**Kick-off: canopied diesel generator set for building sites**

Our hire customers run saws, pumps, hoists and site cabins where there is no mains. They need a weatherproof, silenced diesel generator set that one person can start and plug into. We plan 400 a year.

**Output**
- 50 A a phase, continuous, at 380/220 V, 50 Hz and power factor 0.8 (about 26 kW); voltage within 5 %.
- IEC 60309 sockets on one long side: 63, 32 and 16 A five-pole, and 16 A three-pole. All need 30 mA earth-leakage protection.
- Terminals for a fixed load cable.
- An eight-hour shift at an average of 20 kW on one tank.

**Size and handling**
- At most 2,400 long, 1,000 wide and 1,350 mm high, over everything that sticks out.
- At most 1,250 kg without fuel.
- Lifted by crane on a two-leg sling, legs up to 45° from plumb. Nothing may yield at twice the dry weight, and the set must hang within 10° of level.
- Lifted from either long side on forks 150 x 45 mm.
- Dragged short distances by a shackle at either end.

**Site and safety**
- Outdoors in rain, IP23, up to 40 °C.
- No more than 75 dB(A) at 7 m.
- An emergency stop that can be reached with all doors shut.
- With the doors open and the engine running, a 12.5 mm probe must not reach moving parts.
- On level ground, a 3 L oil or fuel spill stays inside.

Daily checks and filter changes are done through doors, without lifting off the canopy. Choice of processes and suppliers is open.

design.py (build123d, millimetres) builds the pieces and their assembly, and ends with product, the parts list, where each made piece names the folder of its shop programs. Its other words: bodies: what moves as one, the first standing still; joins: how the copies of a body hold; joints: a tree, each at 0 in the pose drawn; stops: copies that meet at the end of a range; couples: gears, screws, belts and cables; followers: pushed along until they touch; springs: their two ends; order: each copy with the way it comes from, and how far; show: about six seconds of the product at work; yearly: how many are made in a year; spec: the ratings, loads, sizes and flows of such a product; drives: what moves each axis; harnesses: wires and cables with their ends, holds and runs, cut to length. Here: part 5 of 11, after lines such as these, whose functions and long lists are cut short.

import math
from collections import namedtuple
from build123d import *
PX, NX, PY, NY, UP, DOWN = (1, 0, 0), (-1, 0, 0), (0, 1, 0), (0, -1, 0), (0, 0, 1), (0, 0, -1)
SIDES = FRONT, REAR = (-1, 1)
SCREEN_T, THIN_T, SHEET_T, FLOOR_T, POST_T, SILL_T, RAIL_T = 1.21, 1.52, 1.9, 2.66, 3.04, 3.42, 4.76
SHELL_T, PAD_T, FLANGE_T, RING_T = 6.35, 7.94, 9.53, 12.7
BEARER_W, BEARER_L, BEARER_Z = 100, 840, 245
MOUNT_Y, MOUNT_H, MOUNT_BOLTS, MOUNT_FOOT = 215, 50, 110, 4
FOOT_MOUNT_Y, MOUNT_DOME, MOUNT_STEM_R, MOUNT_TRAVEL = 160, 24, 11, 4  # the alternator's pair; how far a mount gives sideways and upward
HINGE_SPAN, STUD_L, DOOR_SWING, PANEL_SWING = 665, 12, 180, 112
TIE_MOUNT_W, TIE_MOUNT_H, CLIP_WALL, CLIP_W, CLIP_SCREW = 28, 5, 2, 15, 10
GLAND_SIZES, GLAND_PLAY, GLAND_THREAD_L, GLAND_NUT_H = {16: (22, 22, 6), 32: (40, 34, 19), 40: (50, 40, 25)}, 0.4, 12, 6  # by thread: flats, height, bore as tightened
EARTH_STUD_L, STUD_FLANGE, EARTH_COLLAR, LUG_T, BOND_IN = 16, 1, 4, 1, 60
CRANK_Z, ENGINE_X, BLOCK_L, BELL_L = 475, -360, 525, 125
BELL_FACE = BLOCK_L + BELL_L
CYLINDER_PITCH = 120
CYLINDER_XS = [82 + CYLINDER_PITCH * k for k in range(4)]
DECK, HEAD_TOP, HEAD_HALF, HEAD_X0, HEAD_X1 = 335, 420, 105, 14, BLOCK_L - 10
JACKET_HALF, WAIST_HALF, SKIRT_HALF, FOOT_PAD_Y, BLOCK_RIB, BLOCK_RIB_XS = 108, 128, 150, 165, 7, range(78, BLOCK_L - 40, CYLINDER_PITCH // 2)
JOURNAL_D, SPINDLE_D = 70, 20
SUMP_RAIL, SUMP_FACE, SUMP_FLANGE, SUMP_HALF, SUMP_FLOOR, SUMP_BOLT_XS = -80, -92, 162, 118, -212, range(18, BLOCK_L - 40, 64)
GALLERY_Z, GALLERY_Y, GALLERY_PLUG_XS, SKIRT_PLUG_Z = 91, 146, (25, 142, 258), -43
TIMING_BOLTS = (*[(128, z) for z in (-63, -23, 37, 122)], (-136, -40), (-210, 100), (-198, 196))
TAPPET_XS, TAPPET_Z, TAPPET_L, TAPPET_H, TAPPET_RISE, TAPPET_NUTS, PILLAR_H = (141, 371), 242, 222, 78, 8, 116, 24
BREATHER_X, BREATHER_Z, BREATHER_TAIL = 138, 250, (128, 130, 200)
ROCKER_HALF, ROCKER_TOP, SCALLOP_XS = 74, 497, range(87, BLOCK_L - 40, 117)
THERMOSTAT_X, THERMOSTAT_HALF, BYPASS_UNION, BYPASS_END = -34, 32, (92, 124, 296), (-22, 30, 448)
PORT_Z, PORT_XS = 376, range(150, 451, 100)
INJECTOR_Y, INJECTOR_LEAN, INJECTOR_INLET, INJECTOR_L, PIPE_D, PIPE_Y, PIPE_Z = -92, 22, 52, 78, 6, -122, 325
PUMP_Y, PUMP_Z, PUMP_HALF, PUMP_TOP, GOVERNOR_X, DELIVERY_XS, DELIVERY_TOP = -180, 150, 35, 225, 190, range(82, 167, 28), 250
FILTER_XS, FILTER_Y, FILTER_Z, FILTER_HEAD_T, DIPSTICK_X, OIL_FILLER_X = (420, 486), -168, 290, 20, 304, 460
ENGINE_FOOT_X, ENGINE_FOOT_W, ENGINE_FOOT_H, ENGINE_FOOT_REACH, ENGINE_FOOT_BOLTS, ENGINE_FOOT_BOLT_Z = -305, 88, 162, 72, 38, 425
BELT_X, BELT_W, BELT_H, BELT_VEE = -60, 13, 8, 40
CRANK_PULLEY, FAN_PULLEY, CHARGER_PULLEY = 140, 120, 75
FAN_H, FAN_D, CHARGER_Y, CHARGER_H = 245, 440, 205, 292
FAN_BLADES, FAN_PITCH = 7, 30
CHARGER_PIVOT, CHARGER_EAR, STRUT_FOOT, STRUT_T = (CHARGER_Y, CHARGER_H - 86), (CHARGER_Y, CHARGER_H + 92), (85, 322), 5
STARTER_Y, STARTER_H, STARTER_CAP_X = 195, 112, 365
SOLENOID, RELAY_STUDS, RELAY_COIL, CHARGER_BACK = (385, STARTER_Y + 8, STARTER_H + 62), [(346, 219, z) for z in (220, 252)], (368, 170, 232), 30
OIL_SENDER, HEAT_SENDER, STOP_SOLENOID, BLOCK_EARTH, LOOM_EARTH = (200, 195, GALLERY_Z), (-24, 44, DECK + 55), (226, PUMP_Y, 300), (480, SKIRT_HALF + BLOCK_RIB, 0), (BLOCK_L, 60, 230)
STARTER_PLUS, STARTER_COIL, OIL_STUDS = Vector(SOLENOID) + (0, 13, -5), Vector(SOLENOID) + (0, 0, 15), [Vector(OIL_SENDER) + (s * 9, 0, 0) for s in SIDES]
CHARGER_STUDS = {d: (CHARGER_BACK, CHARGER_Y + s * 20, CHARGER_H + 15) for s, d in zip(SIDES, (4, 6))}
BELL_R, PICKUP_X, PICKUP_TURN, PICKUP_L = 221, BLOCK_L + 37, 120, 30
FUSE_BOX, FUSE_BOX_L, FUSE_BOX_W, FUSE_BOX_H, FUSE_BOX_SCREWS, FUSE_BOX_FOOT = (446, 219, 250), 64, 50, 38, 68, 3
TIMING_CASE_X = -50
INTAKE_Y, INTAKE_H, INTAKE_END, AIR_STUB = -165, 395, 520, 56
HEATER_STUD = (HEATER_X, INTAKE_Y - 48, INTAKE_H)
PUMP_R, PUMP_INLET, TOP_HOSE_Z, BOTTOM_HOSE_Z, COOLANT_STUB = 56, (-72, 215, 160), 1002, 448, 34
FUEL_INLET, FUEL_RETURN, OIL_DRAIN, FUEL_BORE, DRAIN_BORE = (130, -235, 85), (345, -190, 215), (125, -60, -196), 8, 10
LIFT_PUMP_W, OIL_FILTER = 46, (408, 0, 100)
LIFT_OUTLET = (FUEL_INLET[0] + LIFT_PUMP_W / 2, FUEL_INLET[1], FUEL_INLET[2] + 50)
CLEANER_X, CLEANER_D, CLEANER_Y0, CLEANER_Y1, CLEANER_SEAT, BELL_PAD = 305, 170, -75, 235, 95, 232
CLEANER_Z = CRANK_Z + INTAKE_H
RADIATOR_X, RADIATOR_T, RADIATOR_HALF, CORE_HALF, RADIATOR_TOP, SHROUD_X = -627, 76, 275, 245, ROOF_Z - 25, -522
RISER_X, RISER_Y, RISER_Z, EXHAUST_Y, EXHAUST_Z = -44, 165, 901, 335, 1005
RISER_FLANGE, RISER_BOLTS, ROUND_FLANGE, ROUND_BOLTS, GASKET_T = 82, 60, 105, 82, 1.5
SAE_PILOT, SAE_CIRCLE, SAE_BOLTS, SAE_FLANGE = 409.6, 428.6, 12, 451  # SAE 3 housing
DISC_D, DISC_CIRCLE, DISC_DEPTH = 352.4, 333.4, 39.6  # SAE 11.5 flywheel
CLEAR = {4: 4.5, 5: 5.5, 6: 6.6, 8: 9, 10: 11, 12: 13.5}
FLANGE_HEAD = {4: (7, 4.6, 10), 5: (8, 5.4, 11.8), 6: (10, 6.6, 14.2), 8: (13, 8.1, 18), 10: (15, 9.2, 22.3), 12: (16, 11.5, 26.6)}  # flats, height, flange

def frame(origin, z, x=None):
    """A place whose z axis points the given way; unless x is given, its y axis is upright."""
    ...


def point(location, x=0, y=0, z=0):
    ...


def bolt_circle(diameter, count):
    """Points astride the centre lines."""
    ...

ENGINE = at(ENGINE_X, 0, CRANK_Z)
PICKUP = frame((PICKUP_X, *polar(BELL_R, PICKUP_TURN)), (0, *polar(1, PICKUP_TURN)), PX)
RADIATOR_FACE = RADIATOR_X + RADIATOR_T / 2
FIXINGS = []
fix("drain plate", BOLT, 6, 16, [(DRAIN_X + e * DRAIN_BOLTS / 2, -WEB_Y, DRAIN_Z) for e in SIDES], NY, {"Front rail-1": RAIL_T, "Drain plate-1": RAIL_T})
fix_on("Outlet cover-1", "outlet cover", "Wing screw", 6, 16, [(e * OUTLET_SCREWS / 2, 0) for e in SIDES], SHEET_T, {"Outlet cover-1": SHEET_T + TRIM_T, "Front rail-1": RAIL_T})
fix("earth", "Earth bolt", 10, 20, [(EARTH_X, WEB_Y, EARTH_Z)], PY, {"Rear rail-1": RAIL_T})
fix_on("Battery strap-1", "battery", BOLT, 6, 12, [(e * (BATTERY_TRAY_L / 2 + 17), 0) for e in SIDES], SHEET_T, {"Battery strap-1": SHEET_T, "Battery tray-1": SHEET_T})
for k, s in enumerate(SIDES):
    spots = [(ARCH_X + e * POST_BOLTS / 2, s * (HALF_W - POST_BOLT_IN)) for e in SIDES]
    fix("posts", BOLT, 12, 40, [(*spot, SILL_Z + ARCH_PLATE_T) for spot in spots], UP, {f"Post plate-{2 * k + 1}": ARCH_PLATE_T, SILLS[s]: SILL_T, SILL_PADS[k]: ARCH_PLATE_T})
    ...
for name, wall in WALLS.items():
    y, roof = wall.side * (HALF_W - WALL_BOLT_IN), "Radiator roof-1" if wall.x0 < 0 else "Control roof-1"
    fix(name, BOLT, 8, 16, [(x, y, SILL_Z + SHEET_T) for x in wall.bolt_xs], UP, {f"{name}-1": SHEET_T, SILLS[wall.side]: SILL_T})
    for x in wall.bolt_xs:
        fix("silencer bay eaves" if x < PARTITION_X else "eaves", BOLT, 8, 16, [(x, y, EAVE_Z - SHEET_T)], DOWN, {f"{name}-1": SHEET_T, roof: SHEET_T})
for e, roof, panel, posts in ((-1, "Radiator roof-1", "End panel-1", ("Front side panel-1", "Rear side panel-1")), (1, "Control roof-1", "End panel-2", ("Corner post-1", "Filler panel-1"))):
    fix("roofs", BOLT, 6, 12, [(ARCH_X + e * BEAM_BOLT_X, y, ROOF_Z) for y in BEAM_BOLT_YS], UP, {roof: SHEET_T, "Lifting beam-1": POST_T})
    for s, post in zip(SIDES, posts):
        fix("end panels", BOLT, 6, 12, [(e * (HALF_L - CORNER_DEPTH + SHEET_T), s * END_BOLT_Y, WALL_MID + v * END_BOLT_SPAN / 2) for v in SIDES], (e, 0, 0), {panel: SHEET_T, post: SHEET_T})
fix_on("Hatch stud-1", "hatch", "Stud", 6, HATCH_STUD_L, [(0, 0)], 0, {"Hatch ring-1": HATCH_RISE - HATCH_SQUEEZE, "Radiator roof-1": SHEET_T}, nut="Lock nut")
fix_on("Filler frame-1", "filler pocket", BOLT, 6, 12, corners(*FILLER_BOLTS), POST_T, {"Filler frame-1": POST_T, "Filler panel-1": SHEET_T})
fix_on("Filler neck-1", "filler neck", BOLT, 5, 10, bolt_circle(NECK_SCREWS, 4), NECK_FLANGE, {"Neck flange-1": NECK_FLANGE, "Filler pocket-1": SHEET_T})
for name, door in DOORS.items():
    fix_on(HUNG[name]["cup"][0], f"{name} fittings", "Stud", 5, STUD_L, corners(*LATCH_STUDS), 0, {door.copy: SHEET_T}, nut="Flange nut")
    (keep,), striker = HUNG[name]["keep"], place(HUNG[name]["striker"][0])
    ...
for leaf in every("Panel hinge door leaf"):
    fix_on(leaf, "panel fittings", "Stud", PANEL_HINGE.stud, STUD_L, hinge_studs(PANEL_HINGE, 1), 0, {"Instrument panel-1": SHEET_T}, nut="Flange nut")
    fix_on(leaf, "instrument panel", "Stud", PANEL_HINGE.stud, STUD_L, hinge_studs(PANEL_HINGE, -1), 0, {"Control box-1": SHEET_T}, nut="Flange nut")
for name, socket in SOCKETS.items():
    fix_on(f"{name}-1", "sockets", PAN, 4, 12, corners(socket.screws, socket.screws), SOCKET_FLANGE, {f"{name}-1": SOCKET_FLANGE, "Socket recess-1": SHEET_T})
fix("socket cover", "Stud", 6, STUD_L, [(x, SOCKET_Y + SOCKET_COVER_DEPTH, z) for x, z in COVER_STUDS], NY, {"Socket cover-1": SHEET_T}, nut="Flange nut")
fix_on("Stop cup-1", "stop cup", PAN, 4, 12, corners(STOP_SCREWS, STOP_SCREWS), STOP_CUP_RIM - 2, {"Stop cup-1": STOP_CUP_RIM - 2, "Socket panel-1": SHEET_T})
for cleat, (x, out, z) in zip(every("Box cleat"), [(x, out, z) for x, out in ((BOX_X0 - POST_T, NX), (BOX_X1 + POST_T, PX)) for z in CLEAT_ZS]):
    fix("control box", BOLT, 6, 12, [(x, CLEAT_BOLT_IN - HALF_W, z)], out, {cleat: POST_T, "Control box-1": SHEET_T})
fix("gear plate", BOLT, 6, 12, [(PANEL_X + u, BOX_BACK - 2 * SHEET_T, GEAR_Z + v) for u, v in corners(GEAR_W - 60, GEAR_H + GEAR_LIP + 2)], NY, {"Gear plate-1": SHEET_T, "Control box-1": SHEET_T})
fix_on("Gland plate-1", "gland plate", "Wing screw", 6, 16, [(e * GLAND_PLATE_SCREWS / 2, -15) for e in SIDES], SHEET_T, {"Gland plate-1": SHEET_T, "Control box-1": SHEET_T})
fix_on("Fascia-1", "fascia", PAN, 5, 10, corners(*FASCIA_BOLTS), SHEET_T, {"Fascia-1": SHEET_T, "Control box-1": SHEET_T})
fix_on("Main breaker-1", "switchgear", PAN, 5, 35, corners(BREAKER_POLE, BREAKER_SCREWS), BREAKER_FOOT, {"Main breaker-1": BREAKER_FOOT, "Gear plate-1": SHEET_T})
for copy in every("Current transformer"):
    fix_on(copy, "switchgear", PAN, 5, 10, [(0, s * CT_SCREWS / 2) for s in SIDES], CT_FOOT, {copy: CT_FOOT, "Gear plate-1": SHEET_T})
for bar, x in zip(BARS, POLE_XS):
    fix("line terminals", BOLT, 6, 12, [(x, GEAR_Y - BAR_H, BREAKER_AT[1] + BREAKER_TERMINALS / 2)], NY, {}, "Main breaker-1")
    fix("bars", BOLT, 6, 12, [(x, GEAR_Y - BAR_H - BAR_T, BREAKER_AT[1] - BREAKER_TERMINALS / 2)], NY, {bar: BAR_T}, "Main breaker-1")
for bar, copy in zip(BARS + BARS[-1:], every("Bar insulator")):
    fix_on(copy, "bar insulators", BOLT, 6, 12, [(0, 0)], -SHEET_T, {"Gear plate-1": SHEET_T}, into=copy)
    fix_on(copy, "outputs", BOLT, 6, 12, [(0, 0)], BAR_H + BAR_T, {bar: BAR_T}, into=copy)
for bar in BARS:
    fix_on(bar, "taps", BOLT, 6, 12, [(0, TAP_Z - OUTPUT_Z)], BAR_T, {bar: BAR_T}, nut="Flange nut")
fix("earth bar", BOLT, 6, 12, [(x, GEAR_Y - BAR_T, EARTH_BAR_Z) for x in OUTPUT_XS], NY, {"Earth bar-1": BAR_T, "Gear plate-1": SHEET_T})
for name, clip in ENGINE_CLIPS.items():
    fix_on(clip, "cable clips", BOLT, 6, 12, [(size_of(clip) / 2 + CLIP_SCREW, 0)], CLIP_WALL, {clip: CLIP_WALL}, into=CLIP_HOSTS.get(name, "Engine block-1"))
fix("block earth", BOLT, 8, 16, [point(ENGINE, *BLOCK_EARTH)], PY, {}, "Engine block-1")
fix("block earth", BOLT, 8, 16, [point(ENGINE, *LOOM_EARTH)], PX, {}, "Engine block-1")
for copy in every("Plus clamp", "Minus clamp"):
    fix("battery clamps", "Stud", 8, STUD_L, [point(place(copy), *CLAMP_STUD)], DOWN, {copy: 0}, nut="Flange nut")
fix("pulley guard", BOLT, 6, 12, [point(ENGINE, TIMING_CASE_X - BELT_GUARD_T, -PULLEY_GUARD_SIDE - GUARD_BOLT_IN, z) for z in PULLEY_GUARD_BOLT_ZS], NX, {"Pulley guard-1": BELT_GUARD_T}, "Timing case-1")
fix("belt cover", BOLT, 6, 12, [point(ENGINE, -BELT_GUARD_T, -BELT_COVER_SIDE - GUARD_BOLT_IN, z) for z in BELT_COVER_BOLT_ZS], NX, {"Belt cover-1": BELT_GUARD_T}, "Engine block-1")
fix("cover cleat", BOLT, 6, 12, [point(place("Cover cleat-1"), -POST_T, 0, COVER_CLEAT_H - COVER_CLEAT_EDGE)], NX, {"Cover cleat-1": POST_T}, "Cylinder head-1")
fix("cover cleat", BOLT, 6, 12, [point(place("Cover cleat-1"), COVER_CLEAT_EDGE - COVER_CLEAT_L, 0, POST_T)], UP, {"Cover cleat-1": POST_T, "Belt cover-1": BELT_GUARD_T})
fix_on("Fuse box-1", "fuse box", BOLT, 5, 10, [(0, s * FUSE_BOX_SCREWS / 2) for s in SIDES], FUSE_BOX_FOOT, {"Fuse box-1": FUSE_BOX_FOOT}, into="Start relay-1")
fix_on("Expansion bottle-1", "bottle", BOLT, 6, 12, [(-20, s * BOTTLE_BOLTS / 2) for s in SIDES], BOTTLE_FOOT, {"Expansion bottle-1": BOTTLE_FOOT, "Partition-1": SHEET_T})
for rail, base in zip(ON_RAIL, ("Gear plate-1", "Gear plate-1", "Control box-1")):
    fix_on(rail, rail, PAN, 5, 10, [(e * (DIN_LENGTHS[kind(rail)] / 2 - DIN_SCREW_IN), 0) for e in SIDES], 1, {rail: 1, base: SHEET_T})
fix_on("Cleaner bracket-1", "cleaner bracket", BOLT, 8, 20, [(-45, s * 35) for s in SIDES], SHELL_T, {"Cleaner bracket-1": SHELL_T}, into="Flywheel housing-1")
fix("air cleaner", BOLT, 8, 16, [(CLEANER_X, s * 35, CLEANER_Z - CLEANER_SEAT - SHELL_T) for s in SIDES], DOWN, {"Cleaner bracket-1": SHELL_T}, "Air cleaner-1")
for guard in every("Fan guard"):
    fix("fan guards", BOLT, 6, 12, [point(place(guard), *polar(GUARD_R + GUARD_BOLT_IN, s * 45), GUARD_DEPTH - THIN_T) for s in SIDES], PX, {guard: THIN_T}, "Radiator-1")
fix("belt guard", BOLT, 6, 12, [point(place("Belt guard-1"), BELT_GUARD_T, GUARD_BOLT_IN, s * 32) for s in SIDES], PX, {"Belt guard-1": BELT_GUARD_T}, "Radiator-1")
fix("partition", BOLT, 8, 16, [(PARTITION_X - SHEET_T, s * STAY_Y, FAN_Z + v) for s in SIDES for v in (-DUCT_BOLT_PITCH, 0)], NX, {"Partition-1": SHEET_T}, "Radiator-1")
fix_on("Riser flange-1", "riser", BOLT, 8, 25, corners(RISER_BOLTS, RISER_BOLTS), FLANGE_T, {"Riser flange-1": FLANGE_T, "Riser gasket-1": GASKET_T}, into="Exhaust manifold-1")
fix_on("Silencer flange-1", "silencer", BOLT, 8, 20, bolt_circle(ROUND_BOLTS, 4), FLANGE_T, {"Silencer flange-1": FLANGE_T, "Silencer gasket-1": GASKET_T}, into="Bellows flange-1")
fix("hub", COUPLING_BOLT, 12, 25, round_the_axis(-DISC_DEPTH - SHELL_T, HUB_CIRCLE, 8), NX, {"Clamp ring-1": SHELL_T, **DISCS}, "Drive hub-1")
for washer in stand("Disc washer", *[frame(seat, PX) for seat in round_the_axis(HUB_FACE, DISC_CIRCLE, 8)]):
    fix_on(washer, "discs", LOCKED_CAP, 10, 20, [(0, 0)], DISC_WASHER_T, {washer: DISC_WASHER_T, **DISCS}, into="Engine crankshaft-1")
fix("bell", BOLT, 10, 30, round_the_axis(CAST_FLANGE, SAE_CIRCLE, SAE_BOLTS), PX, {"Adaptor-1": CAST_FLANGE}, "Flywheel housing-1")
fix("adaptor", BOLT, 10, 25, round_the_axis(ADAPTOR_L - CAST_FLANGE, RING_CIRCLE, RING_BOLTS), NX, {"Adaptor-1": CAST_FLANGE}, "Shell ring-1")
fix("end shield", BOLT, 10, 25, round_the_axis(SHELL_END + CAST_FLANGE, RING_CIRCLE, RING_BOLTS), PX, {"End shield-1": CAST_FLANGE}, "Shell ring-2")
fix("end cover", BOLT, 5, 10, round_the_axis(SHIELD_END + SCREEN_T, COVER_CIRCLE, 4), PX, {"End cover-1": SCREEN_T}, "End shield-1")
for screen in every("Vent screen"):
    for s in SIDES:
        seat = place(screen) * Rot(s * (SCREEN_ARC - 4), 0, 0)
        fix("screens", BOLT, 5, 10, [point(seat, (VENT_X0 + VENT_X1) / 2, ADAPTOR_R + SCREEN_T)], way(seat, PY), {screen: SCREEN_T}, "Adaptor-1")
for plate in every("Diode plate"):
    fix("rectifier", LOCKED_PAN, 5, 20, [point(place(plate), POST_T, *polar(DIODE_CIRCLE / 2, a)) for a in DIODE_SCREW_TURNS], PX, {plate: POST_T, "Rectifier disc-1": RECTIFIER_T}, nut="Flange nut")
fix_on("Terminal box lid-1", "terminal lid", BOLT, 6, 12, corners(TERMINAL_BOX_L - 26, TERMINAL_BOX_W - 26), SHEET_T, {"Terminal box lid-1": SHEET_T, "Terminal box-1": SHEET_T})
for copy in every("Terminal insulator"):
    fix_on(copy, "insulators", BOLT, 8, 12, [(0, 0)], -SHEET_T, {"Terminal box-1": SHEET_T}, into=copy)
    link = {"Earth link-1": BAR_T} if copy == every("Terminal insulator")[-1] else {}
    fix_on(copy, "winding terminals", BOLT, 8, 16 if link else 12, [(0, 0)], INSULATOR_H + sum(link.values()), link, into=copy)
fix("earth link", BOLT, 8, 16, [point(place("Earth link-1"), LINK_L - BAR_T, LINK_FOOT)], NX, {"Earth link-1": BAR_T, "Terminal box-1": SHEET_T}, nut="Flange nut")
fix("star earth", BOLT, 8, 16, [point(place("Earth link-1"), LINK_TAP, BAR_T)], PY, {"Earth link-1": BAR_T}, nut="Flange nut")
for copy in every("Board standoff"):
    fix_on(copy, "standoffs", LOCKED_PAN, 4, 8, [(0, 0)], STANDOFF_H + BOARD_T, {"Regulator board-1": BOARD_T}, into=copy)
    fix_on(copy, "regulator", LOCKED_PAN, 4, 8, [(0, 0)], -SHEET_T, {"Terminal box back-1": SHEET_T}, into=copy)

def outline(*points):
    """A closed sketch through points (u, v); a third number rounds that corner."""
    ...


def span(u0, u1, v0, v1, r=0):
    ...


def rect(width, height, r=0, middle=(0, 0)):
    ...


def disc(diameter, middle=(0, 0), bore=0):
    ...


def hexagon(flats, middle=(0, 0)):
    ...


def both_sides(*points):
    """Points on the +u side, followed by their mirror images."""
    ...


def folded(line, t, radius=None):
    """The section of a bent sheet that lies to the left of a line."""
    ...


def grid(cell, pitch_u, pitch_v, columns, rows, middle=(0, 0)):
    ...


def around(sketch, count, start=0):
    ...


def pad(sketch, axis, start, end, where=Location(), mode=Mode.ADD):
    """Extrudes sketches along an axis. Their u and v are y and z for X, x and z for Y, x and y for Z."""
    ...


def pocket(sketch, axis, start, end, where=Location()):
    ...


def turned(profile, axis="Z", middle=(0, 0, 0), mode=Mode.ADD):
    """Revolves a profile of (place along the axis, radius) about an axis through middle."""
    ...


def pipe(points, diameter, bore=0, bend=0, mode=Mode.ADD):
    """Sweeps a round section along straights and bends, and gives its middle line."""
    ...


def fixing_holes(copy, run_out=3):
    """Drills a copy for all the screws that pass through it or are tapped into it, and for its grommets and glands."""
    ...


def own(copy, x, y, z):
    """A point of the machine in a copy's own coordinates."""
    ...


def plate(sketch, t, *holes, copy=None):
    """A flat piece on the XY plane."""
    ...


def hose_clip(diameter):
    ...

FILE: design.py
def make_cable_gland(d):
    flats, height, bore = GLAND_SIZES[d]
    with BuildPart() as gland:
        turned([(-GLAND_THREAD_L, 0), (-GLAND_THREAD_L, d / 2), (0, d / 2), (0, flats / 2 - 1), (height, flats / 2 - 1, 5), (height, 0)])
        for start, end in ((0, GLAND_NUT_H), (0.35 * height, 0.7 * height)):
            pad(hexagon(flats), "Z", start, end)
        pocket(disc(d - 6), "Z", -GLAND_THREAD_L, height / 2)
        pocket(disc(bore), "Z", height / 2, height)
    return gland.part


def make_gland_nut(d):
    with BuildPart() as nut:
        pad(hexagon(GLAND_SIZES[d][0]), "Z", -SHEET_T - GLAND_NUT_H, -SHEET_T)
        pocket(disc(d), "Z", -SHEET_T - GLAND_NUT_H, -SHEET_T)
    return nut.part


def make_tie_mount():
    with BuildPart() as mount:
        pad(rect(TIE_MOUNT_W, TIE_MOUNT_W, 3), "Z", 0, 1.5)
        pad(rect(12, 10, 1), "Z", 1.5, TIE_MOUNT_H)
        pocket(span(-3, 3, 1.5, TIE_MOUNT_H - 1.5), "Y", -5, 5)
    return mount.part


def make_cable_clip(d):
    """A P-clip; the loom runs along y."""
    r, screw = d / 2 + CLIP_WALL, d / 2 + CLIP_SCREW
    with BuildPart() as clip:
        pad(disc(2 * r, (0, r), d), "Y", -CLIP_W / 2, CLIP_W / 2)
        pad(outline((0, -CLIP_W / 2), (screw + 8, -CLIP_W / 2, 6), (screw + 8, CLIP_W / 2, 6), (0, CLIP_W / 2)), "Z", 0, CLIP_WALL)
        pocket(disc(CLEAR[6], (screw, 0)), "Z", 0, CLIP_WALL)
    return clip.part


def make_earth_stud(d):
    """Its collar keeps the lug clear of the paint."""
    with BuildPart() as stud:
        turned([(0, 0), (0, d), (EARTH_COLLAR, d), (EARTH_COLLAR, d / 2), (EARTH_STUD_L, d / 2), (EARTH_STUD_L, 0)])
    return stud.part


# ================================================================ engine: a bought unit, drawn from outside
def on_engine(x, y, z):
    return own("Engine block-1", x, y, z)


def terminal_stud(d, spot, out):
    """A stud with its nut, which leaves room for a lug."""
    pad(disc(d), "Z", 0, STUD_L, frame(spot, out))
    pad(hexagon(FLANGE_HEAD[d][0]), "Z", 2 * LUG_T, 2 * LUG_T + 0.8 * d, frame(spot, out))


def block_flank(proud=0):
    """The crankcase's side, from the sump's rail up to the water jacket."""
    return [(SKIRT_HALF + proud, SUMP_RAIL), (SKIRT_HALF + proud, 22, 20 + proud), (WAIST_HALF + proud, 62, 20), (WAIST_HALF + proud, 135, 20 + proud)]

def make_engine_block():
    ribs = outline(*both_sides(*block_flank(BLOCK_RIB), (JACKET_HALF - 2, 192)))
    with BuildPart() as block:
        pad(outline(*both_sides(*block_flank(), (JACKET_HALF, 178, 20), (JACKET_HALF, DECK))), "X", 0, BLOCK_L)
        pad([Pos(0, 0, x) * ribs for x in BLOCK_RIB_XS], "X", -4, 4)
        pad([rect(2 * half + 8, 8, 3, (0, z)) for half, z in ((SKIRT_HALF, 17), (JACKET_HALF, DECK - 30), (JACKET_HALF, DECK - 8))], "X", 0, BLOCK_L)
        pad(span(0, BLOCK_L, -SUMP_FLANGE, SUMP_FLANGE, 10), "Z", SUMP_FACE, SUMP_RAIL)
        pad([disc(20, (x, s * SKIRT_HALF)) for x in SUMP_BOLT_XS for s in SIDES], "Z", SUMP_RAIL, SUMP_RAIL + 14)
        pad(disc(22, (WAIST_HALF + 2, GALLERY_Z)), "X", 12, BLOCK_L)  # oil gallery
        pad([disc(26, (x, GALLERY_Z)) for x in (*GALLERY_PLUG_XS, OIL_SENDER[0])], "Y", 0, GALLERY_Y)
        pad(disc(22, (BLOCK_RIB_XS[4], SKIRT_PLUG_Z)), "Y", 0, SKIRT_HALF + BLOCK_RIB)
        pad(rect(ENGINE_FOOT_W, 70, 6, on_engine(ENGINE_FOOT_X, 0, ENGINE_FOOT_BOLT_Z)[::2]), "Y", -FOOT_PAD_Y, FOOT_PAD_Y)
        pad(outline((JACKET_HALF - 10, 165), (CHARGER_Y + 13, CHARGER_PIVOT[1] - 13, 12), (CHARGER_Y + 13, CHARGER_PIVOT[1] + 13, 12), (JACKET_HALF - 10, 225)), "X", 4, HEAD_X0)  # the charger's bracket
        pocket([disc(36, (x, 256)) for x in CYLINDER_XS], "Y", -JACKET_HALF, 4 - JACKET_HALF)  # core plugs
        for f in FIXINGS:
            if f.into == "Engine block-1" and f.joint in ("cable clips", "block earth"):
                pad(disc(f.d + 12), "Z", -f.grip - 40, -f.grip, ENGINE.inverse() * f.at)
        pocket(disc(JOURNAL_D + 0.1), "X", 0, BLOCK_L)
        fixing_holes("Engine block-1")
    return block.part


def make_flywheel_housing():
    """SAE 3, with ribs, the starter's boss and a pad on top"""
    shoulder, rim = BLOCK_L + 25, BELL_FACE - 28
    with BuildPart() as housing:
        turned([(BLOCK_L, 0), (BLOCK_L, 195, 12), (shoulder, BELL_R, 6), (rim, BELL_R), (rim, SAE_FLANGE / 2, 2), (BELL_FACE, SAE_FLANGE / 2), (BELL_FACE, 0)], "X")
        pad([disc(21, spot) for spot in bolt_circle(SAE_CIRCLE, SAE_BOLTS)], "X", shoulder + 5, rim)
        turned([(BLOCK_L, 0), (BLOCK_L, 56), (BLOCK_L + 70, 50, 18), (BLOCK_L + 70, 0)], "X", (0, STARTER_Y, STARTER_H))
        pad(span(BLOCK_L + 28, BLOCK_L + 92, -50, 50, 6), "Z", BELL_R - 13, BELL_PAD)
        pocket(disc(SAE_PILOT), "X", shoulder, BELL_FACE)
        pocket(disc(JOURNAL_D + 0.1), "X", BLOCK_L, shoulder)
        fixing_holes("Flywheel housing-1")
    return housing.part


def injector_seats():
    return [Location((x, INJECTOR_Y, HEAD_TOP), (INJECTOR_LEAN, 0, 0)) for x in CYLINDER_XS]


def make_cylinder_head():
    """With sunk panels between the columns of its bolts."""
    with BuildPart() as head:
        pad(span(HEAD_X0, HEAD_X1, -HEAD_HALF, HEAD_HALF, 12), "Z", DECK, HEAD_TOP)
        chamfer(head.edges().group_by(Axis.Z)[-1], 2)
        pocket(grid(rect(18, 62, 6), 30, 0, 3, 1, (68, PORT_Z)) + [rect(16, 62, 6, (x + PORT_XS.step / 2, PORT_Z)) for x in PORT_XS[:-1]], "Y", HEAD_HALF - 6, HEAD_HALF)
        pocket([rect(30, 62, 8, (x + CYLINDER_PITCH / 2, PORT_Z)) for x in CYLINDER_XS[:-1]], "Y", -HEAD_HALF, 6 - HEAD_HALF)
        for seat in injector_seats():
            pad(disc(22), "Z", -8, 8, seat)
        fixing_holes("Cylinder head-1")
    return head.part


def make_engine_eye():
    """Bolted to an end of the head, for a sling"""
    with BuildPart() as eye:
        pad(outline(*both_sides((22, -55, 6), (22, 20), (30, 82, 24))), "Z", 0, 8)
        pocket(disc(30, (0, 54)), "Z", 0, 8)
        pad(grid(hexagon(16), 0, 26, 1, 2, (0, -28)), "Z", 8, 15)
    return eye.part


def make_engine_bolt_head():
    with BuildPart() as head:
        flanged_hexagon(8, FLANGE_HEAD[8][1])
    return head.part


def make_oil_sump():
    """A pressed pan with a well, and a tail for the drain hose."""
    (well, *drain), lip, shelf = OIL_DRAIN, SUMP_FACE - 3, -172
    with BuildPart() as sump:
        pad(outline((16, lip), (26, shelf, 30), (well, shelf), (well, SUMP_FLOOR), (BLOCK_L - 30, SUMP_FLOOR, 35), (BLOCK_L - 16, lip)), "Y", -SKIRT_HALF, SKIRT_HALF)
        pad(outline(*both_sides((SUMP_HALF, SUMP_FLOOR, 35), (SUMP_HALF + 18, lip))), "X", 0, BLOCK_L, mode=Mode.INTERSECT)
        pad(span(0, BLOCK_L, -SUMP_FLANGE, SUMP_FLANGE, 10), "Z", lip, SUMP_FACE)
        pad([hexagon(13, (x, s * SKIRT_HALF)) for x in SUMP_BOLT_XS for s in SIDES], "Z", lip - 6, lip)
        pad(disc(DRAIN_BORE, drain, DRAIN_BORE - 3), "X", well - 26, well)
    return sump.part


def make_timing_case():
    """Covers the gears from the crank to the camshaft and the injection pump."""
    with BuildPart() as case:
        pad(outline((140, SUMP_RAIL - 5, 6), (140, 137, 12), (40, 180, 30), (-215, 225, 55), (-225, 90, 50), (-140, SUMP_RAIL - 5, 6)), "X", TIMING_CASE_X, 0)
        fillet(case.edges().group_by(Axis.X)[0], 3)
        pad([disc(26, spot) for spot in TIMING_BOLTS], "X", TIMING_CASE_X, 0)
        pocket([disc(JOURNAL_D + 0.1), disc(2 * PUMP_R + 2, (0, FAN_H))], "X", TIMING_CASE_X, 0)
        fixing_holes("Timing case-1")
    return case.part


def make_water_pump():
    """A volute with the nose for the fan's bearing, and the inlet from the radiator."""
    x, y, z = PUMP_INLET
    with BuildPart() as pump:
        turned([(0, 0), (0, PUMP_R), (-8, PUMP_R), (-8, PUMP_R - 6), (-43, PUMP_R - 6, 14), (-43, 26), (-48, 26), (-48, 0)], "X", (0, 0, FAN_H))
        pipe([(-24, 25, FAN_H - 12), (-24, y, z), (x, y, z), (x, y, z - 66)], COOLANT_STUB, COOLANT_STUB - 6, 22)
        pocket(disc(SPINDLE_D + 0.1, (0, FAN_H)), "X", -48, -8)
    return pump.part


def make_thermostat_housing():
    outlet, cap = TOP_HOSE_Z - CRANK_Z, HEAD_TOP + 46
    with BuildPart() as housing:
        pad(outline((HEAD_X0, -THERMOSTAT_HALF), (HEAD_X0, THERMOSTAT_HALF), (-66, THERMOSTAT_HALF, 26), (-66, -THERMOSTAT_HALF, 26)), "Z", DECK + 25, HEAD_TOP - 4)
        pad(rect(2 * BYPASS_END[1], 2 * BYPASS_END[1], 6, (THERMOSTAT_X, 0)), "Z", HEAD_TOP - 4, cap)
        pad(outline(*[(THERMOSTAT_X + u, v, r) for u, v, r in both_sides((8, -48, 7), (34, 0, 30), (8, 48, 7))]), "Z", cap, cap + 14)
        pad(grid(hexagon(13), 0, 76, 1, 2, (THERMOSTAT_X, 0)), "Z", cap + 14, cap + 20)
        turned([(cap, 0), (cap, 26), (cap + 32, 24, 7), (cap + 32, 0)], middle=(THERMOSTAT_X, 0, 0))
        pipe([(THERMOSTAT_X, 0, cap), (THERMOSTAT_X, 0, outlet), (-100, 0, outlet)], COOLANT_STUB, COOLANT_STUB - 6, 26)
    return housing.part


def make_bypass_hose():
    """From a banjo on the water jacket to the thermostat's housing."""
    (x, y, z), (end_x, _, end_z) = BYPASS_UNION, BYPASS_END
    with BuildPart() as bypass:
        pipe([BYPASS_UNION, (end_x, y, end_z), BYPASS_END], 20, bend=60)
        turned([(JACKET_HALF + 4, 0), (JACKET_HALF + 4, 12), (y + 13, 12, 3), (y + 13, 0)], "Y", (x, 0, z))
    return bypass.part


def make_tappet_cover():
    """Pressed, with a rim, and a low pyramid under each nut."""
    with BuildPart() as cover:
        pad(rect(TAPPET_L, TAPPET_H, 12), "Z", 0, TAPPET_RISE)
        fillet(cover.edges().group_by(Axis.Z)[-1], 3)
        pocket(rect(TAPPET_L - 16, TAPPET_H - 16, 6), "Z", 2, TAPPET_RISE)
        for e in SIDES:
            loft([Pos(e * TAPPET_NUTS / 2, 0, z) * rect(*size) for z, size in ((2, (76, 50)), (TAPPET_RISE, (22, 20)))])
    return cover.part


def make_clip_pillar():
    """A long nut on a tappet cover, which also takes a clip of the loom."""
    return plate(hexagon(FLANGE_HEAD[8][0]), PILLAR_H, copy="Clip pillar-1")


def make_breather():
    """An oil separator on the front tappet cover, waisted between its nuts."""
    waisted = both_sides((32, -50, 10), (32, -24, 6), (23, -10, 8), (32, 4, 6), (32, 50, 10))
    with BuildPart() as breather:
        pad(Pos(BREATHER_X, BREATHER_Z) * outline(*waisted), "Y", JACKET_HALF + TAPPET_RISE, 142)
        fillet(breather.edges().group_by(Axis.Y)[-1], 4)
    return breather.part


def make_breather_hose():
    (x, y, z), out, end = BREATHER_TAIL, SUMP_FLANGE + 10, -125
    with BuildPart() as drop:
        pipe([BREATHER_TAIL, (x, y, z - 18), (x, out, 120), (x, out, end)], 14, 9, 25)
        pad(disc(18, (x, out), 13), "Z", end + 2, end + 12)
    return drop.part


def make_dipstick():
    """In its tube, beside the injection pump"""
    with BuildPart() as stick:
        pipe([(DIPSTICK_X, -SKIRT_HALF, -10), (DIPSTICK_X, -178, -10), (DIPSTICK_X, -178, 150)], 9, bend=20)
        pad(disc(30, (DIPSTICK_X, 162), 18), "Y", -181, -175)
    return stick.part


def vee(rise):
    """Half the belt's width, so far outside its middle line."""
    return BELT_W / 2 + (rise - BELT_H / 2) * math.tan(math.radians(BELT_VEE / 2))


def pulley_rim(diameter):
    """The profile of a pulley's rim, from its back to its front."""
    r, lip, root = diameter / 2, BELT_H / 2 - 1, -BELT_H / 2 - 3
    return [(BELT_X + u, r + v) for u, v in both_sides((BELT_W / 2 + 2, lip), (vee(lip), lip), (vee(root), root))]


def make_engine_crankshaft():
    """With its pulley and the SAE 11.5 flywheel."""
    floor, rim = BELL_FACE - DISC_DEPTH, pulley_rim(CRANK_PULLEY)
    with BuildPart() as crank:
        turned([(floor - 24, 0), (floor - 24, 148), (floor, 148), (floor, DISC_D / 2), (floor + 3, DISC_D / 2), (floor + 3, 190), (BLOCK_L + 45, 190), (BLOCK_L + 45, 199),
                (BLOCK_L + 29, 199), (BLOCK_L + 29, 50), (BLOCK_L + 25.2, 50), (BLOCK_L + 25.2, JOURNAL_D / 2), (TIMING_CASE_X - 0.2, JOURNAL_D / 2), (TIMING_CASE_X - 0.2, 45), (rim[0][0], 45), *rim,
                (rim[-1][0], 0)], "X")
        pad(hexagon(41), "X", rim[-1][0] - 14, rim[-1][0])
        fixing_holes("Engine crankshaft-1")
    return crank.part


def make_rocker_cover():
    with BuildPart() as cover:
        pad(span(HEAD_X0 + 2, HEAD_X1 - 4, -ROCKER_HALF, ROCKER_HALF, 12), "Z", HEAD_TOP, ROCKER_TOP)
        fillet(cover.edges().group_by(Axis.Z)[-1], 5)
        pocket([rect(35, 30, 8, (x, s * (ROCKER_HALF + 2))) for x in SCALLOP_XS for s in SIDES], "Z", HEAD_TOP + 8, ROCKER_TOP)
        with BuildSketch(Plane.XZ.offset(-ROCKER_HALF)):
            with Locations((SCALLOP_XS[0] + SCALLOP_XS.step / 2, ROCKER_TOP - 19)):
                Ellipse(27, 13)
        extrude(amount=-2)
        pad(disc(50, (OIL_FILLER_X, 0)), "Z", ROCKER_TOP, ROCKER_TOP + 20)  # oil filler cap
        pocket([Pos(OIL_FILLER_X, 0) * flute for flute in around(disc(10, (27, 0)), 8)], "Z", ROCKER_TOP + 6, ROCKER_TOP + 20)
    return cover.part


def make_exhaust_manifold():
    """A log whose ends sweep into the outer ports, with a riser."""
    (x, y, top), log, foot, gas_way = on_engine(RISER_X, RISER_Y, RISER_Z), 152, HEAD_HALF + 10, rect(36, 32, 7)
    with BuildPart() as manifold:
        with BuildLine(mode=Mode.PRIVATE) as path:
            FilletPolyline((PORT_XS[0], foot, PORT_Z), (PORT_XS[0], log, PORT_Z), (PORT_XS[-1], log, PORT_Z), (PORT_XS[-1], foot, PORT_Z), radius=30)
        sweep(frame((PORT_XS[0], foot, PORT_Z), PY) * rect(46, 42, 12), path.wire())
        pad([rect(40, 34, 8, (port, PORT_Z)) for port in PORT_XS[1:-1]], "Y", foot, log)
        pad([rect(76, 64, 12, (port, PORT_Z)) for port in PORT_XS], "Y", HEAD_HALF, foot)
        pad([hexagon(12, (port + s * 29, PORT_Z + s * 23)) for port in PORT_XS for s in SIDES], "Y", foot, foot + 7)
        turned([(PORT_Z - 18, 0), (PORT_Z - 18, 27, 16), (top, 27), (top, 0)], middle=(x, y, 0))
        pad(rect(RISER_FLANGE, RISER_FLANGE, 10, (x, y)), "Z", top - 18, top)
        sweep(frame((PORT_XS[0], foot, PORT_Z), PY) * gas_way, path.wire(), mode=Mode.SUBTRACT)
        pocket([Pos(port, PORT_Z) * gas_way for port in (PORT_XS[0], PORT_XS[-1])], "Y", HEAD_HALF, foot)
        pocket([rect(30, 24, 4, (port, PORT_Z)) for port in PORT_XS[1:-1]], "Y", HEAD_HALF, log)
        pocket(disc(44, (x, y)), "Z", PORT_Z - 4, top)
        fixing_holes("Exhaust manifold-1")
    return manifold.part


def make_intake_manifold():
    """A plenum with a short branch to each cylinder"""
    with BuildPart() as manifold:
        turned([(50, 0), (50, 34, 15), (INTAKE_END - 34, 34), (INTAKE_END - 34, AIR_STUB / 2), (INTAKE_END, AIR_STUB / 2), (INTAKE_END, 0)], "X", (0, INTAKE_Y, INTAKE_H))
        pad([rect(44, 36, 8, (x, INTAKE_H)) for x in CYLINDER_XS], "Y", INTAKE_Y, -HEAD_HALF)
        pad([rect(70, 46, 8, (x, INTAKE_H)) for x in CYLINDER_XS], "Y", -HEAD_HALF - 10, -HEAD_HALF)
        pad([hexagon(11, (x + s * 29, INTAKE_H + s * 15)) for x in CYLINDER_XS for s in SIDES], "Y", -HEAD_HALF - 16, -HEAD_HALF - 10)
        pad(disc(26, HEATER_STUD[::2]), "Y", HEATER_STUD[1] + 10, INTAKE_Y)
        pocket(disc(AIR_STUB - 6, (INTAKE_Y, INTAKE_H)), "X", 65, INTAKE_END)
        pocket([rect(36, 28, 4, (x, INTAKE_H)) for x in CYLINDER_XS], "Y", INTAKE_Y, -HEAD_HALF)
    return manifold.part


def make_intake_heater():
    """Warms the air for a cold start; the manifold is its earth"""
    with BuildPart() as heater:
        pad(hexagon(22, HEATER_STUD[::2]), "Y", HEATER_STUD[1], HEATER_STUD[1] + 10)
        terminal_stud(6, HEATER_STUD, NY)
    return heater.part


def make_injection_pump():
    """An in-line pump with governor, stop solenoid, lift pump and hand primer"""
    (x, y, z), outer, inner = FUEL_INLET, PUMP_Y - PUMP_HALF, PUMP_Y + PUMP_HALF
    with BuildPart() as pump:
        turned([(0, 0), (0, 48), (10, 48), (10, 34), (30, 34), (30, 0)], "X", (0, PUMP_Y, PUMP_Z))
        pad(outline((outer, PUMP_Z - 40, 30), (inner, PUMP_Z - 40, 30), (inner, PUMP_TOP, 8), (outer, PUMP_TOP, 8)), "X", 30, GOVERNOR_X)
        pad(span(44, 112, 168, 208, 6), "Y", outer - 3, outer)  # inspection cover
        pad(span(outer - 7, inner + 5, PUMP_Z - 50, PUMP_TOP + 10, 22), "X", GOVERNOR_X, GOVERNOR_X + 72)
        fillet(pump.edges().group_by(Axis.X)[-1], 10)
        pad(disc(20, (STOP_SOLENOID[0], PUMP_Z)), "Y", outer - 15, outer)
        pad(Pos(STOP_SOLENOID[0], PUMP_Z) * outline(*both_sides((9, -10, 7), (5, 56, 4))), "Y", outer - 19, outer - 15)  # speed lever, set to 1500 rpm
        turned([(PUMP_TOP, 0), (PUMP_TOP, 21), (STOP_SOLENOID[2], 21, 4), (STOP_SOLENOID[2], 0)], middle=(*STOP_SOLENOID[:2], 0))
        pad(rect(LIFT_PUMP_W, LIFT_PUMP_W, 8, (x, LIFT_OUTLET[2])), "Y", y - 17, PUMP_Y)
        turned([(z + 70, 0), (z + 70, 9), (z + 108, 9), (z + 108, 13), (z + 120, 13, 4), (z + 120, 0)], middle=(x, y, 0))
        pad(disc(FUEL_BORE, (x, y), FUEL_BORE - 2), "Z", z, z + 30)
        pad([hexagon(17, (port, PUMP_Y)) for port in DELIVERY_XS], "Z", PUMP_TOP, DELIVERY_TOP)
    return pump.part


def make_injector_set():
    """Four injectors, each with its pipe from the pump, and the leak-off pipe that leads from them to the filters' head"""
    seats = injector_seats()
    first, last = [point(seat, z=INJECTOR_L - 7) for seat in (seats[0], seats[-1])]
    with BuildPart() as injectors:
        for seat, port in zip(seats, DELIVERY_XS):
            inlet = point(seat, z=INJECTOR_INLET)
            riser = inlet.X - CYLINDER_PITCH / 2
            pad(disc(19), "Z", 8, INJECTOR_L - 14, seat)
            pad(hexagon(15), "Z", INJECTOR_L - 14, INJECTOR_L, seat)
            pad(hexagon(14, (0, INJECTOR_INLET)), "X", -26, 0, seat)
            pipe([(port, PUMP_Y, DELIVERY_TOP), (port, PUMP_Y, PIPE_Z), (riser, PIPE_Y, PIPE_Z), (riser, PIPE_Y, HEAD_TOP), (riser, inlet.Y, inlet.Z), inlet], PIPE_D, bend=14)
        pipe([first, (HEAD_X1 - 12, last.Y, last.Z), (HEAD_X1 - 12, last.Y, FILTER_Z + FILTER_HEAD_T)], PIPE_D - 1, bend=14)
    return injectors.part


def make_fuel_filter():
    """The head of both filters, with the pipe from the lift pump, the pipe to the injection pump, and the return union"""
    (x, y, z), (_, lift_y, lift_z), level = FUEL_RETURN, LIFT_OUTLET, FILTER_Z + FILTER_HEAD_T / 2
    end, climb, gallery = x - 15, GOVERNOR_X - 9, (DELIVERY_XS[-1], PUMP_Y + PUMP_HALF, PUMP_TOP - 20)
    with BuildPart() as head:
        pad(outline((end, y - 15, 10), (BLOCK_L - 5, y - 15, 10), (BLOCK_L - 5, -JACKET_HALF - 4), (end, -JACKET_HALF - 4)), "Z", FILTER_Z, FILTER_Z + FILTER_HEAD_T)
        pad([hexagon(17, (middle, FILTER_Y)) for middle in FILTER_XS], "Z", level, level + 18)  # bleed screws
        pipe([LIFT_OUTLET, (climb, lift_y, lift_z), (climb, lift_y, 262), (climb, PIPE_Y - 20, 262), (end - 22, PIPE_Y - 20, 262), (end - 22, PIPE_Y - 20, level), (end, PIPE_Y - 20, level)],
             FUEL_BORE, bend=16)
        pipe([(end, PIPE_Y, level), (end - 40, PIPE_Y, level), (end - 40, PIPE_Y, gallery[2]), (gallery[0], PIPE_Y, gallery[2]), gallery], FUEL_BORE, bend=16)
        pad(disc(FUEL_BORE, (x, y), FUEL_BORE - 2), "Z", z, FILTER_Z)
        fixing_holes("Fuel filter-1")
    return head.part


def make_fuel_filter_can():
    """A spin-on element with a cock for water"""
    with BuildPart() as can:
        turned([(0, 0), (0, 32), (-6, 32), (-6, 31), (-112, 31, 10), (-112, 6), (-122, 6), (-122, 0)])
    return can.part


def make_oil_filter():
    """A spin-on element on its head"""
    with BuildPart() as can:
        turned([(-WAIST_HALF, 0), (-WAIST_HALF, 24), (-150, 24), (-150, 48), (-158, 48), (-158, 46), (-265, 46, 12), (-265, 0)], "Y", OIL_FILTER)
    return can.part


def make_starter_motor():
    (x, y, z), nose = SOLENOID, BLOCK_L - 42
    with BuildPart() as starter:
        turned([(STARTER_CAP_X, 0), (STARTER_CAP_X, 45), (nose, 45), (nose, 47), (BLOCK_L - 12, 47), (BLOCK_L - 12, 52), (BLOCK_L, 52), (BLOCK_L, 0)], "X", (0, STARTER_Y, STARTER_H))
        turned([(x, 0), (x, 26), (x + 22, 26), (x + 22, 24), (nose, 24), (nose, 28), (BLOCK_L - 14, 28, 10), (BLOCK_L - 14, 0)], "X", (0, y, z))
        for d, spot in ((8, (x, y - 13, z - 5)), (8, STARTER_PLUS), (4, STARTER_COIL)):
            terminal_stud(d, spot, NX)
    return starter.part


def make_starter_cap():
    """The brushes' housing, with its bearing's boss and two through bolts."""
    end = STARTER_CAP_X - 34
    with BuildPart() as cap:
        turned([(STARTER_CAP_X, 0), (STARTER_CAP_X, 45), (STARTER_CAP_X - 6, 45), (STARTER_CAP_X - 6, 42), (end, 40, 5), (end, 15), (end - 8, 13, 3), (end - 8, 0)], "X", (0, STARTER_Y, STARTER_H))
        pad(grid(hexagon(9), 0, 56, 1, 2, (STARTER_Y, STARTER_H)), "X", end - 5, end)
    return cap.part


def make_start_relay():
    """On a bracket from the rear tappet cover, which also carries the fuse box"""
    (x, face, z), top = FUSE_BOX, TAPPET_Z + TAPPET_H / 2 - 4
    with BuildPart() as relay:
        pad(span(388, 424, JACKET_HALF + TAPPET_RISE, face), "Z", top - 4, top)
        pad([span(333, x, 205, 268, 5), span(386, x + 20, 205, z + 45, 5)], "Y", face - 4, face)
        pad(grid(disc(12), 0, FUSE_BOX_SCREWS, 1, 2, (x, z)), "Y", face - 11, face)
        pad(disc(40, RELAY_COIL[::2]), "Y", RELAY_COIL[1], face)
        for spot in RELAY_STUDS:
            terminal_stud(6, spot, PY)
        fixing_holes("Start relay-1")
    return relay.part

def make_fuse_box():
    """Holds the preheat relay, and the fuses of heater, charger and controls"""
    with BuildPart() as box:
        pad(rect(FUSE_BOX_L, FUSE_BOX_W, 5), "Z", 0, FUSE_BOX_H)
        pad(rect(FUSE_BOX_L + 4, FUSE_BOX_W + 4, 7), "Z", FUSE_BOX_H - 14, FUSE_BOX_H)  # lid
        fillet(box.edges().group_by(Axis.Z)[-1], 3)
        pad(rect(18, FUSE_BOX_SCREWS + 16, 6), "Z", 0, FUSE_BOX_FOOT)
        fixing_holes("Fuse box-1")
    return box.part


def make_charger():
    """Two shells on a stator, the back one vented, with a lug for the pivot and an ear for the strut."""
    axis = Pos(CHARGER_Y, CHARGER_H)
    with BuildPart() as charger:
        turned([(-48, 8.55), (-48, 65, 10), (-22, 65), (-22, 63), (-12, 63), (-12, 65), (16, 65, 6), (16, 45), (CHARGER_BACK, 42, 6), (CHARGER_BACK, 0), (-20, 0), (-20, 8.55)], "X", (0, CHARGER_Y, CHARGER_H))
        pocket([axis * slot for slot in around(span(48, 58, -3, 3, 2), 18)], "X", 8, 16)
        pad([axis * boss for boss in around(disc(14, (64, 0)), 4, 45)], "X", -26, 10)  # through bolts
        pad(span(CHARGER_Y - 13, CHARGER_Y + 13, CHARGER_PIVOT[1] - 13, CHARGER_H - 50, 12), "X", -18, 4)
        pad(span(CHARGER_Y - 11, CHARGER_Y + 11, CHARGER_H + 50, CHARGER_EAR[1] + 11, 10), "X", 0, 12)
        for d, spot in CHARGER_STUDS.items():
            terminal_stud(d, spot, PX)
    return charger.part


def make_charger_strut():
    """Its slot lets the charger swing out to tighten the belt."""
    reach = Vector(CHARGER_EAR) - Vector(STRUT_FOOT)
    lie = Location((*STRUT_FOOT, 0), (0, 0, math.degrees(math.atan2(reach.Y, reach.X))))
    with BuildPart() as strut:
        pad(lie * span(-11, reach.length + 48, -10, 10, 9), "X", -STRUT_T, 0)
        pocket(lie * span(reach.length - 22, reach.length + 38, -4.5, 4.5, 4), "X", -STRUT_T, 0)
    return strut.part


def make_charger_pulley():
    rim = pulley_rim(CHARGER_PULLEY)
    with BuildPart() as pulley:
        turned([(-20.2, 0), (-20.2, 8.5), (rim[0][0], 8.5), *rim, (rim[-1][0], 0)], "X", (0, CHARGER_Y, CHARGER_H))
        pad(hexagon(22, (CHARGER_Y, CHARGER_H)), "X", rim[-1][0] - 9, rim[-1][0])
    return pulley.part


def make_cooling_fan():
    """On the water pump's pulley. It turns clockwise, seen from the radiator, and pushes the air through it."""
    rim, middle = pulley_rim(FAN_PULLEY), SHROUD_X - ENGINE_X - 5
    with BuildPart() as fan:
        turned([(-8.2, 0), (-8.2, SPINDLE_D / 2), (rim[0][0], SPINDLE_D / 2), *rim, (rim[-1][0], 32), (middle + 24, 32), (middle + 24, 75, 5), (middle - 24, 75, 5), (middle - 24, 0)], "X", (0, 0, FAN_H))
        blade = outline(*both_sides((26, 62), (44, FAN_D / 2 - 5, 16)))
        for k in range(FAN_BLADES):
            pad(blade, "X", -2, 2, Pos(middle, 0, FAN_H) * Rot(k * 360 / FAN_BLADES, 0, 0) * Rot(0, 0, FAN_PITCH))
    return fan.part


def belt_line():
    """The belt's middle line round the three pulleys."""
    wheels = [(Vector(0, 0), CRANK_PULLEY / 2), (Vector(CHARGER_Y, CHARGER_H), CHARGER_PULLEY / 2), (Vector(0, FAN_H), FAN_PULLEY / 2)]
    normals = [(b - a).normalized().rotate(Axis.Z, -math.degrees(math.acos((r - s) / (b - a).length))) for (a, r), (b, s) in zip(wheels, wheels[1:] + wheels[:1])]
    tips = [(middle + (normals[k - 1] + normals[k]) * (r / (1 + normals[k - 1].dot(normals[k]))), r) for k, (middle, r) in enumerate(wheels)]
    return Plane.YZ.offset(BELT_X).location * outline(*[(tip.X, tip.Y, r) for tip, r in tips]).outer_wire()


def make_fan_belt():
    line = belt_line()
    straight = line.edges().filter_by(GeomType.LINE).sort_by(Axis.Y)[0]
    onward = straight.tangent_at(0.5) * math.copysign(1, straight.tangent_at(0.5).Z)
    section = outline(*both_sides(*[(vee(rise), rise) for rise in (-BELT_H / 2, BELT_H / 2)]))
    with BuildPart() as belt:
        sweep(frame(straight.center(), onward, NX) * section, line)
    return belt.part


def make_oil_pressure_sender():
    x, y, z = OIL_SENDER
    with BuildPart() as sender:
        turned([(GALLERY_Y, 0), (GALLERY_Y, 9), (158, 9), (158, 21, 3), (y, 21, 4), (y, 0)], "Y", (x, 0, z))
        for spot in OIL_STUDS:
            terminal_stud(4, spot, PY)
    return sender.part


def make_temperature_sender():
    x, y, z = HEAT_SENDER
    with BuildPart() as sender:
        pad(hexagon(19, (x, z)), "Y", THERMOSTAT_HALF, y)
        pad(disc(4, (x, z)), "Y", y, y + STUD_L)
    return sender.part


def make_speed_pickup():
    """Counts the teeth of the starter ring"""
    with BuildPart() as pickup:
        pad(hexagon(19), "Z", 0, 8, PICKUP)
        pad(disc(16), "Z", 8, PICKUP_L, PICKUP)
    return pickup.part


def make_engine_foot():
    """A channel that bolts to the block; z points away from the block."""
    half = ENGINE_FOOT_H / 2
    with BuildPart() as foot:
        pad(folded(both_sides((-ENGINE_FOOT_W / 2, ENGINE_FOOT_REACH), (-ENGINE_FOOT_W / 2, 0)), RAIL_T), "Y", PAD_T - half, half)
        pocket(outline((half, 30), (half, ENGINE_FOOT_REACH), (15 - half, ENGINE_FOOT_REACH), (80 - half, 30)), "X", -ENGINE_FOOT_W, ENGINE_FOOT_W)
        pocket([rect(42, 66, 4, (0, 55 - half)), rect(16, 16, 3, (0, ENGINE_FOOT_BOLT_Z - BEARER_Z - MOUNT_H - half))], "Z", 0, RAIL_T)
        fixing_holes("Engine foot-1")
    return foot.part


def make_engine_sole():
    """Welded under the channel's web and sides, it stands on the mount."""
    return plate(rect(ENGINE_FOOT_W, ENGINE_FOOT_REACH, 2, (0, MOUNT_Y - FOOT_PAD_Y - ENGINE_FOOT_REACH / 2)), PAD_T, copy="Engine sole-1")


def make_mount_base():
    """Its dome carries the rubber, and stops the cap's stem sideways and upward"""
    eye = MOUNT_STEM_R + MOUNT_TRAVEL
    with BuildPart() as base:
        pad(outline(*both_sides((16, -MOUNT_BOLTS / 2 - 16, 14), (48, 0, 45), (16, MOUNT_BOLTS / 2 + 16, 14))), "Z", 0, MOUNT_FOOT)
        turned([(MOUNT_FOOT, 37), (MOUNT_DOME, 33), (MOUNT_DOME, eye), (MOUNT_DOME - 3, eye), (MOUNT_DOME - 3, 30.5), (MOUNT_FOOT, 34)])
        fixing_holes("Mount base-1")
    return base.part


def make_mount_rubber():
    with BuildPart() as rubber:
        turned([(MOUNT_DOME, MOUNT_STEM_R + MOUNT_TRAVEL), (MOUNT_DOME, 32), (MOUNT_H - 3, 28), (MOUNT_H - 3, MOUNT_STEM_R + 1)])
    return rubber.part


def make_mount_cap():
    washer = MOUNT_DOME - 3 - MOUNT_TRAVEL
    with BuildPart() as cap:
        turned([(MOUNT_H, 6), (MOUNT_H, 36, 8), (MOUNT_H - 16, 41), (MOUNT_H - 16, 38), (MOUNT_H - 3, 33.5, 5), (MOUNT_H - 3, MOUNT_STEM_R),
                (washer, MOUNT_STEM_R), (washer, 24), (washer - 6, 24), (washer - 6, 6)])
    return cap.part


# ================================================================ air, coolant and fuel lines
def make_air_cleaner():
    r = CLEANER_D / 2
    with BuildPart() as cleaner:
        turned([(CLEANER_Y0 - 32, AIR_STUB / 2 - 3), (CLEANER_Y0 - 32, AIR_STUB / 2), (CLEANER_Y0, AIR_STUB / 2), (CLEANER_Y0, r, 10), (CLEANER_Y1 - 60, r), (CLEANER_Y1 - 60, r + 5),
                (CLEANER_Y1 - 45, r + 5), (CLEANER_Y1 - 45, r), (CLEANER_Y1, r, 20), (CLEANER_Y1, 0), (CLEANER_Y1 - 70, 0), (CLEANER_Y1 - 70, AIR_STUB / 2 - 3)], "Y")
        pad(disc(64, (CLEANER_Y1 - 110, 0)), "X", r - 15, r + 35)  # inlet
        pocket(disc(44, (CLEANER_Y1 - 110, 0)), "X", 0, r + 35)
        pad(rect(50, 110, 5), "Z", -CLEANER_SEAT, 10 - r)
        pad(disc(CLEANER_D + 5, bore=CLEANER_D - 5), "Y", -22, 22)  # mounting band
        pad(around(span(r - 2, r + 10, -7, 7, 2), 3, 90), "Y", CLEANER_Y1 - 80, CLEANER_Y1 - 35)  # the lid's toggles
        turned([(10 - r, 0), (10 - r, 13), (-r - 16, 13), (-r - 16, 16), (-r - 26, 16), (-r - 44, 4), (-r - 44, 0)], middle=(0, CLEANER_Y1 - 30, 0))  # dust valve
        fixing_holes("Air cleaner-1")
    return cleaner.part


def make_cleaner_bracket():
    top = CLEANER_Z - CLEANER_SEAT - CRANK_Z - BELL_PAD - SHELL_T
    with BuildPart() as bracket:
        pad(folded([(-65, 0), (0, 0), (0, top), (65, top)], SHELL_T, 10), "Y", -55, 55)
        fixing_holes("Cleaner bracket-1")
    return bracket.part


def hose(points, bore, wall, bend=0):
    with BuildPart() as line:
        pipe(points, bore + 2 * wall, bore, bend)
    return line.part


def make_intake_hose():
    x = CLEANER_X - ENGINE_X
    return hose([(x, CLEANER_Y0 - 4, INTAKE_H), (x, INTAKE_Y, INTAKE_H), (INTAKE_END - 30, INTAKE_Y, INTAKE_H)], AIR_STUB, 4, 55)


def make_intake_hose_clip():
    return hose_clip(AIR_STUB + 8)


def make_top_hose():
    return hose([(-66, 0, TOP_HOSE_Z - CRANK_Z), on_engine(RADIATOR_FACE + 5, 0, TOP_HOSE_Z)], COOLANT_STUB, 4)
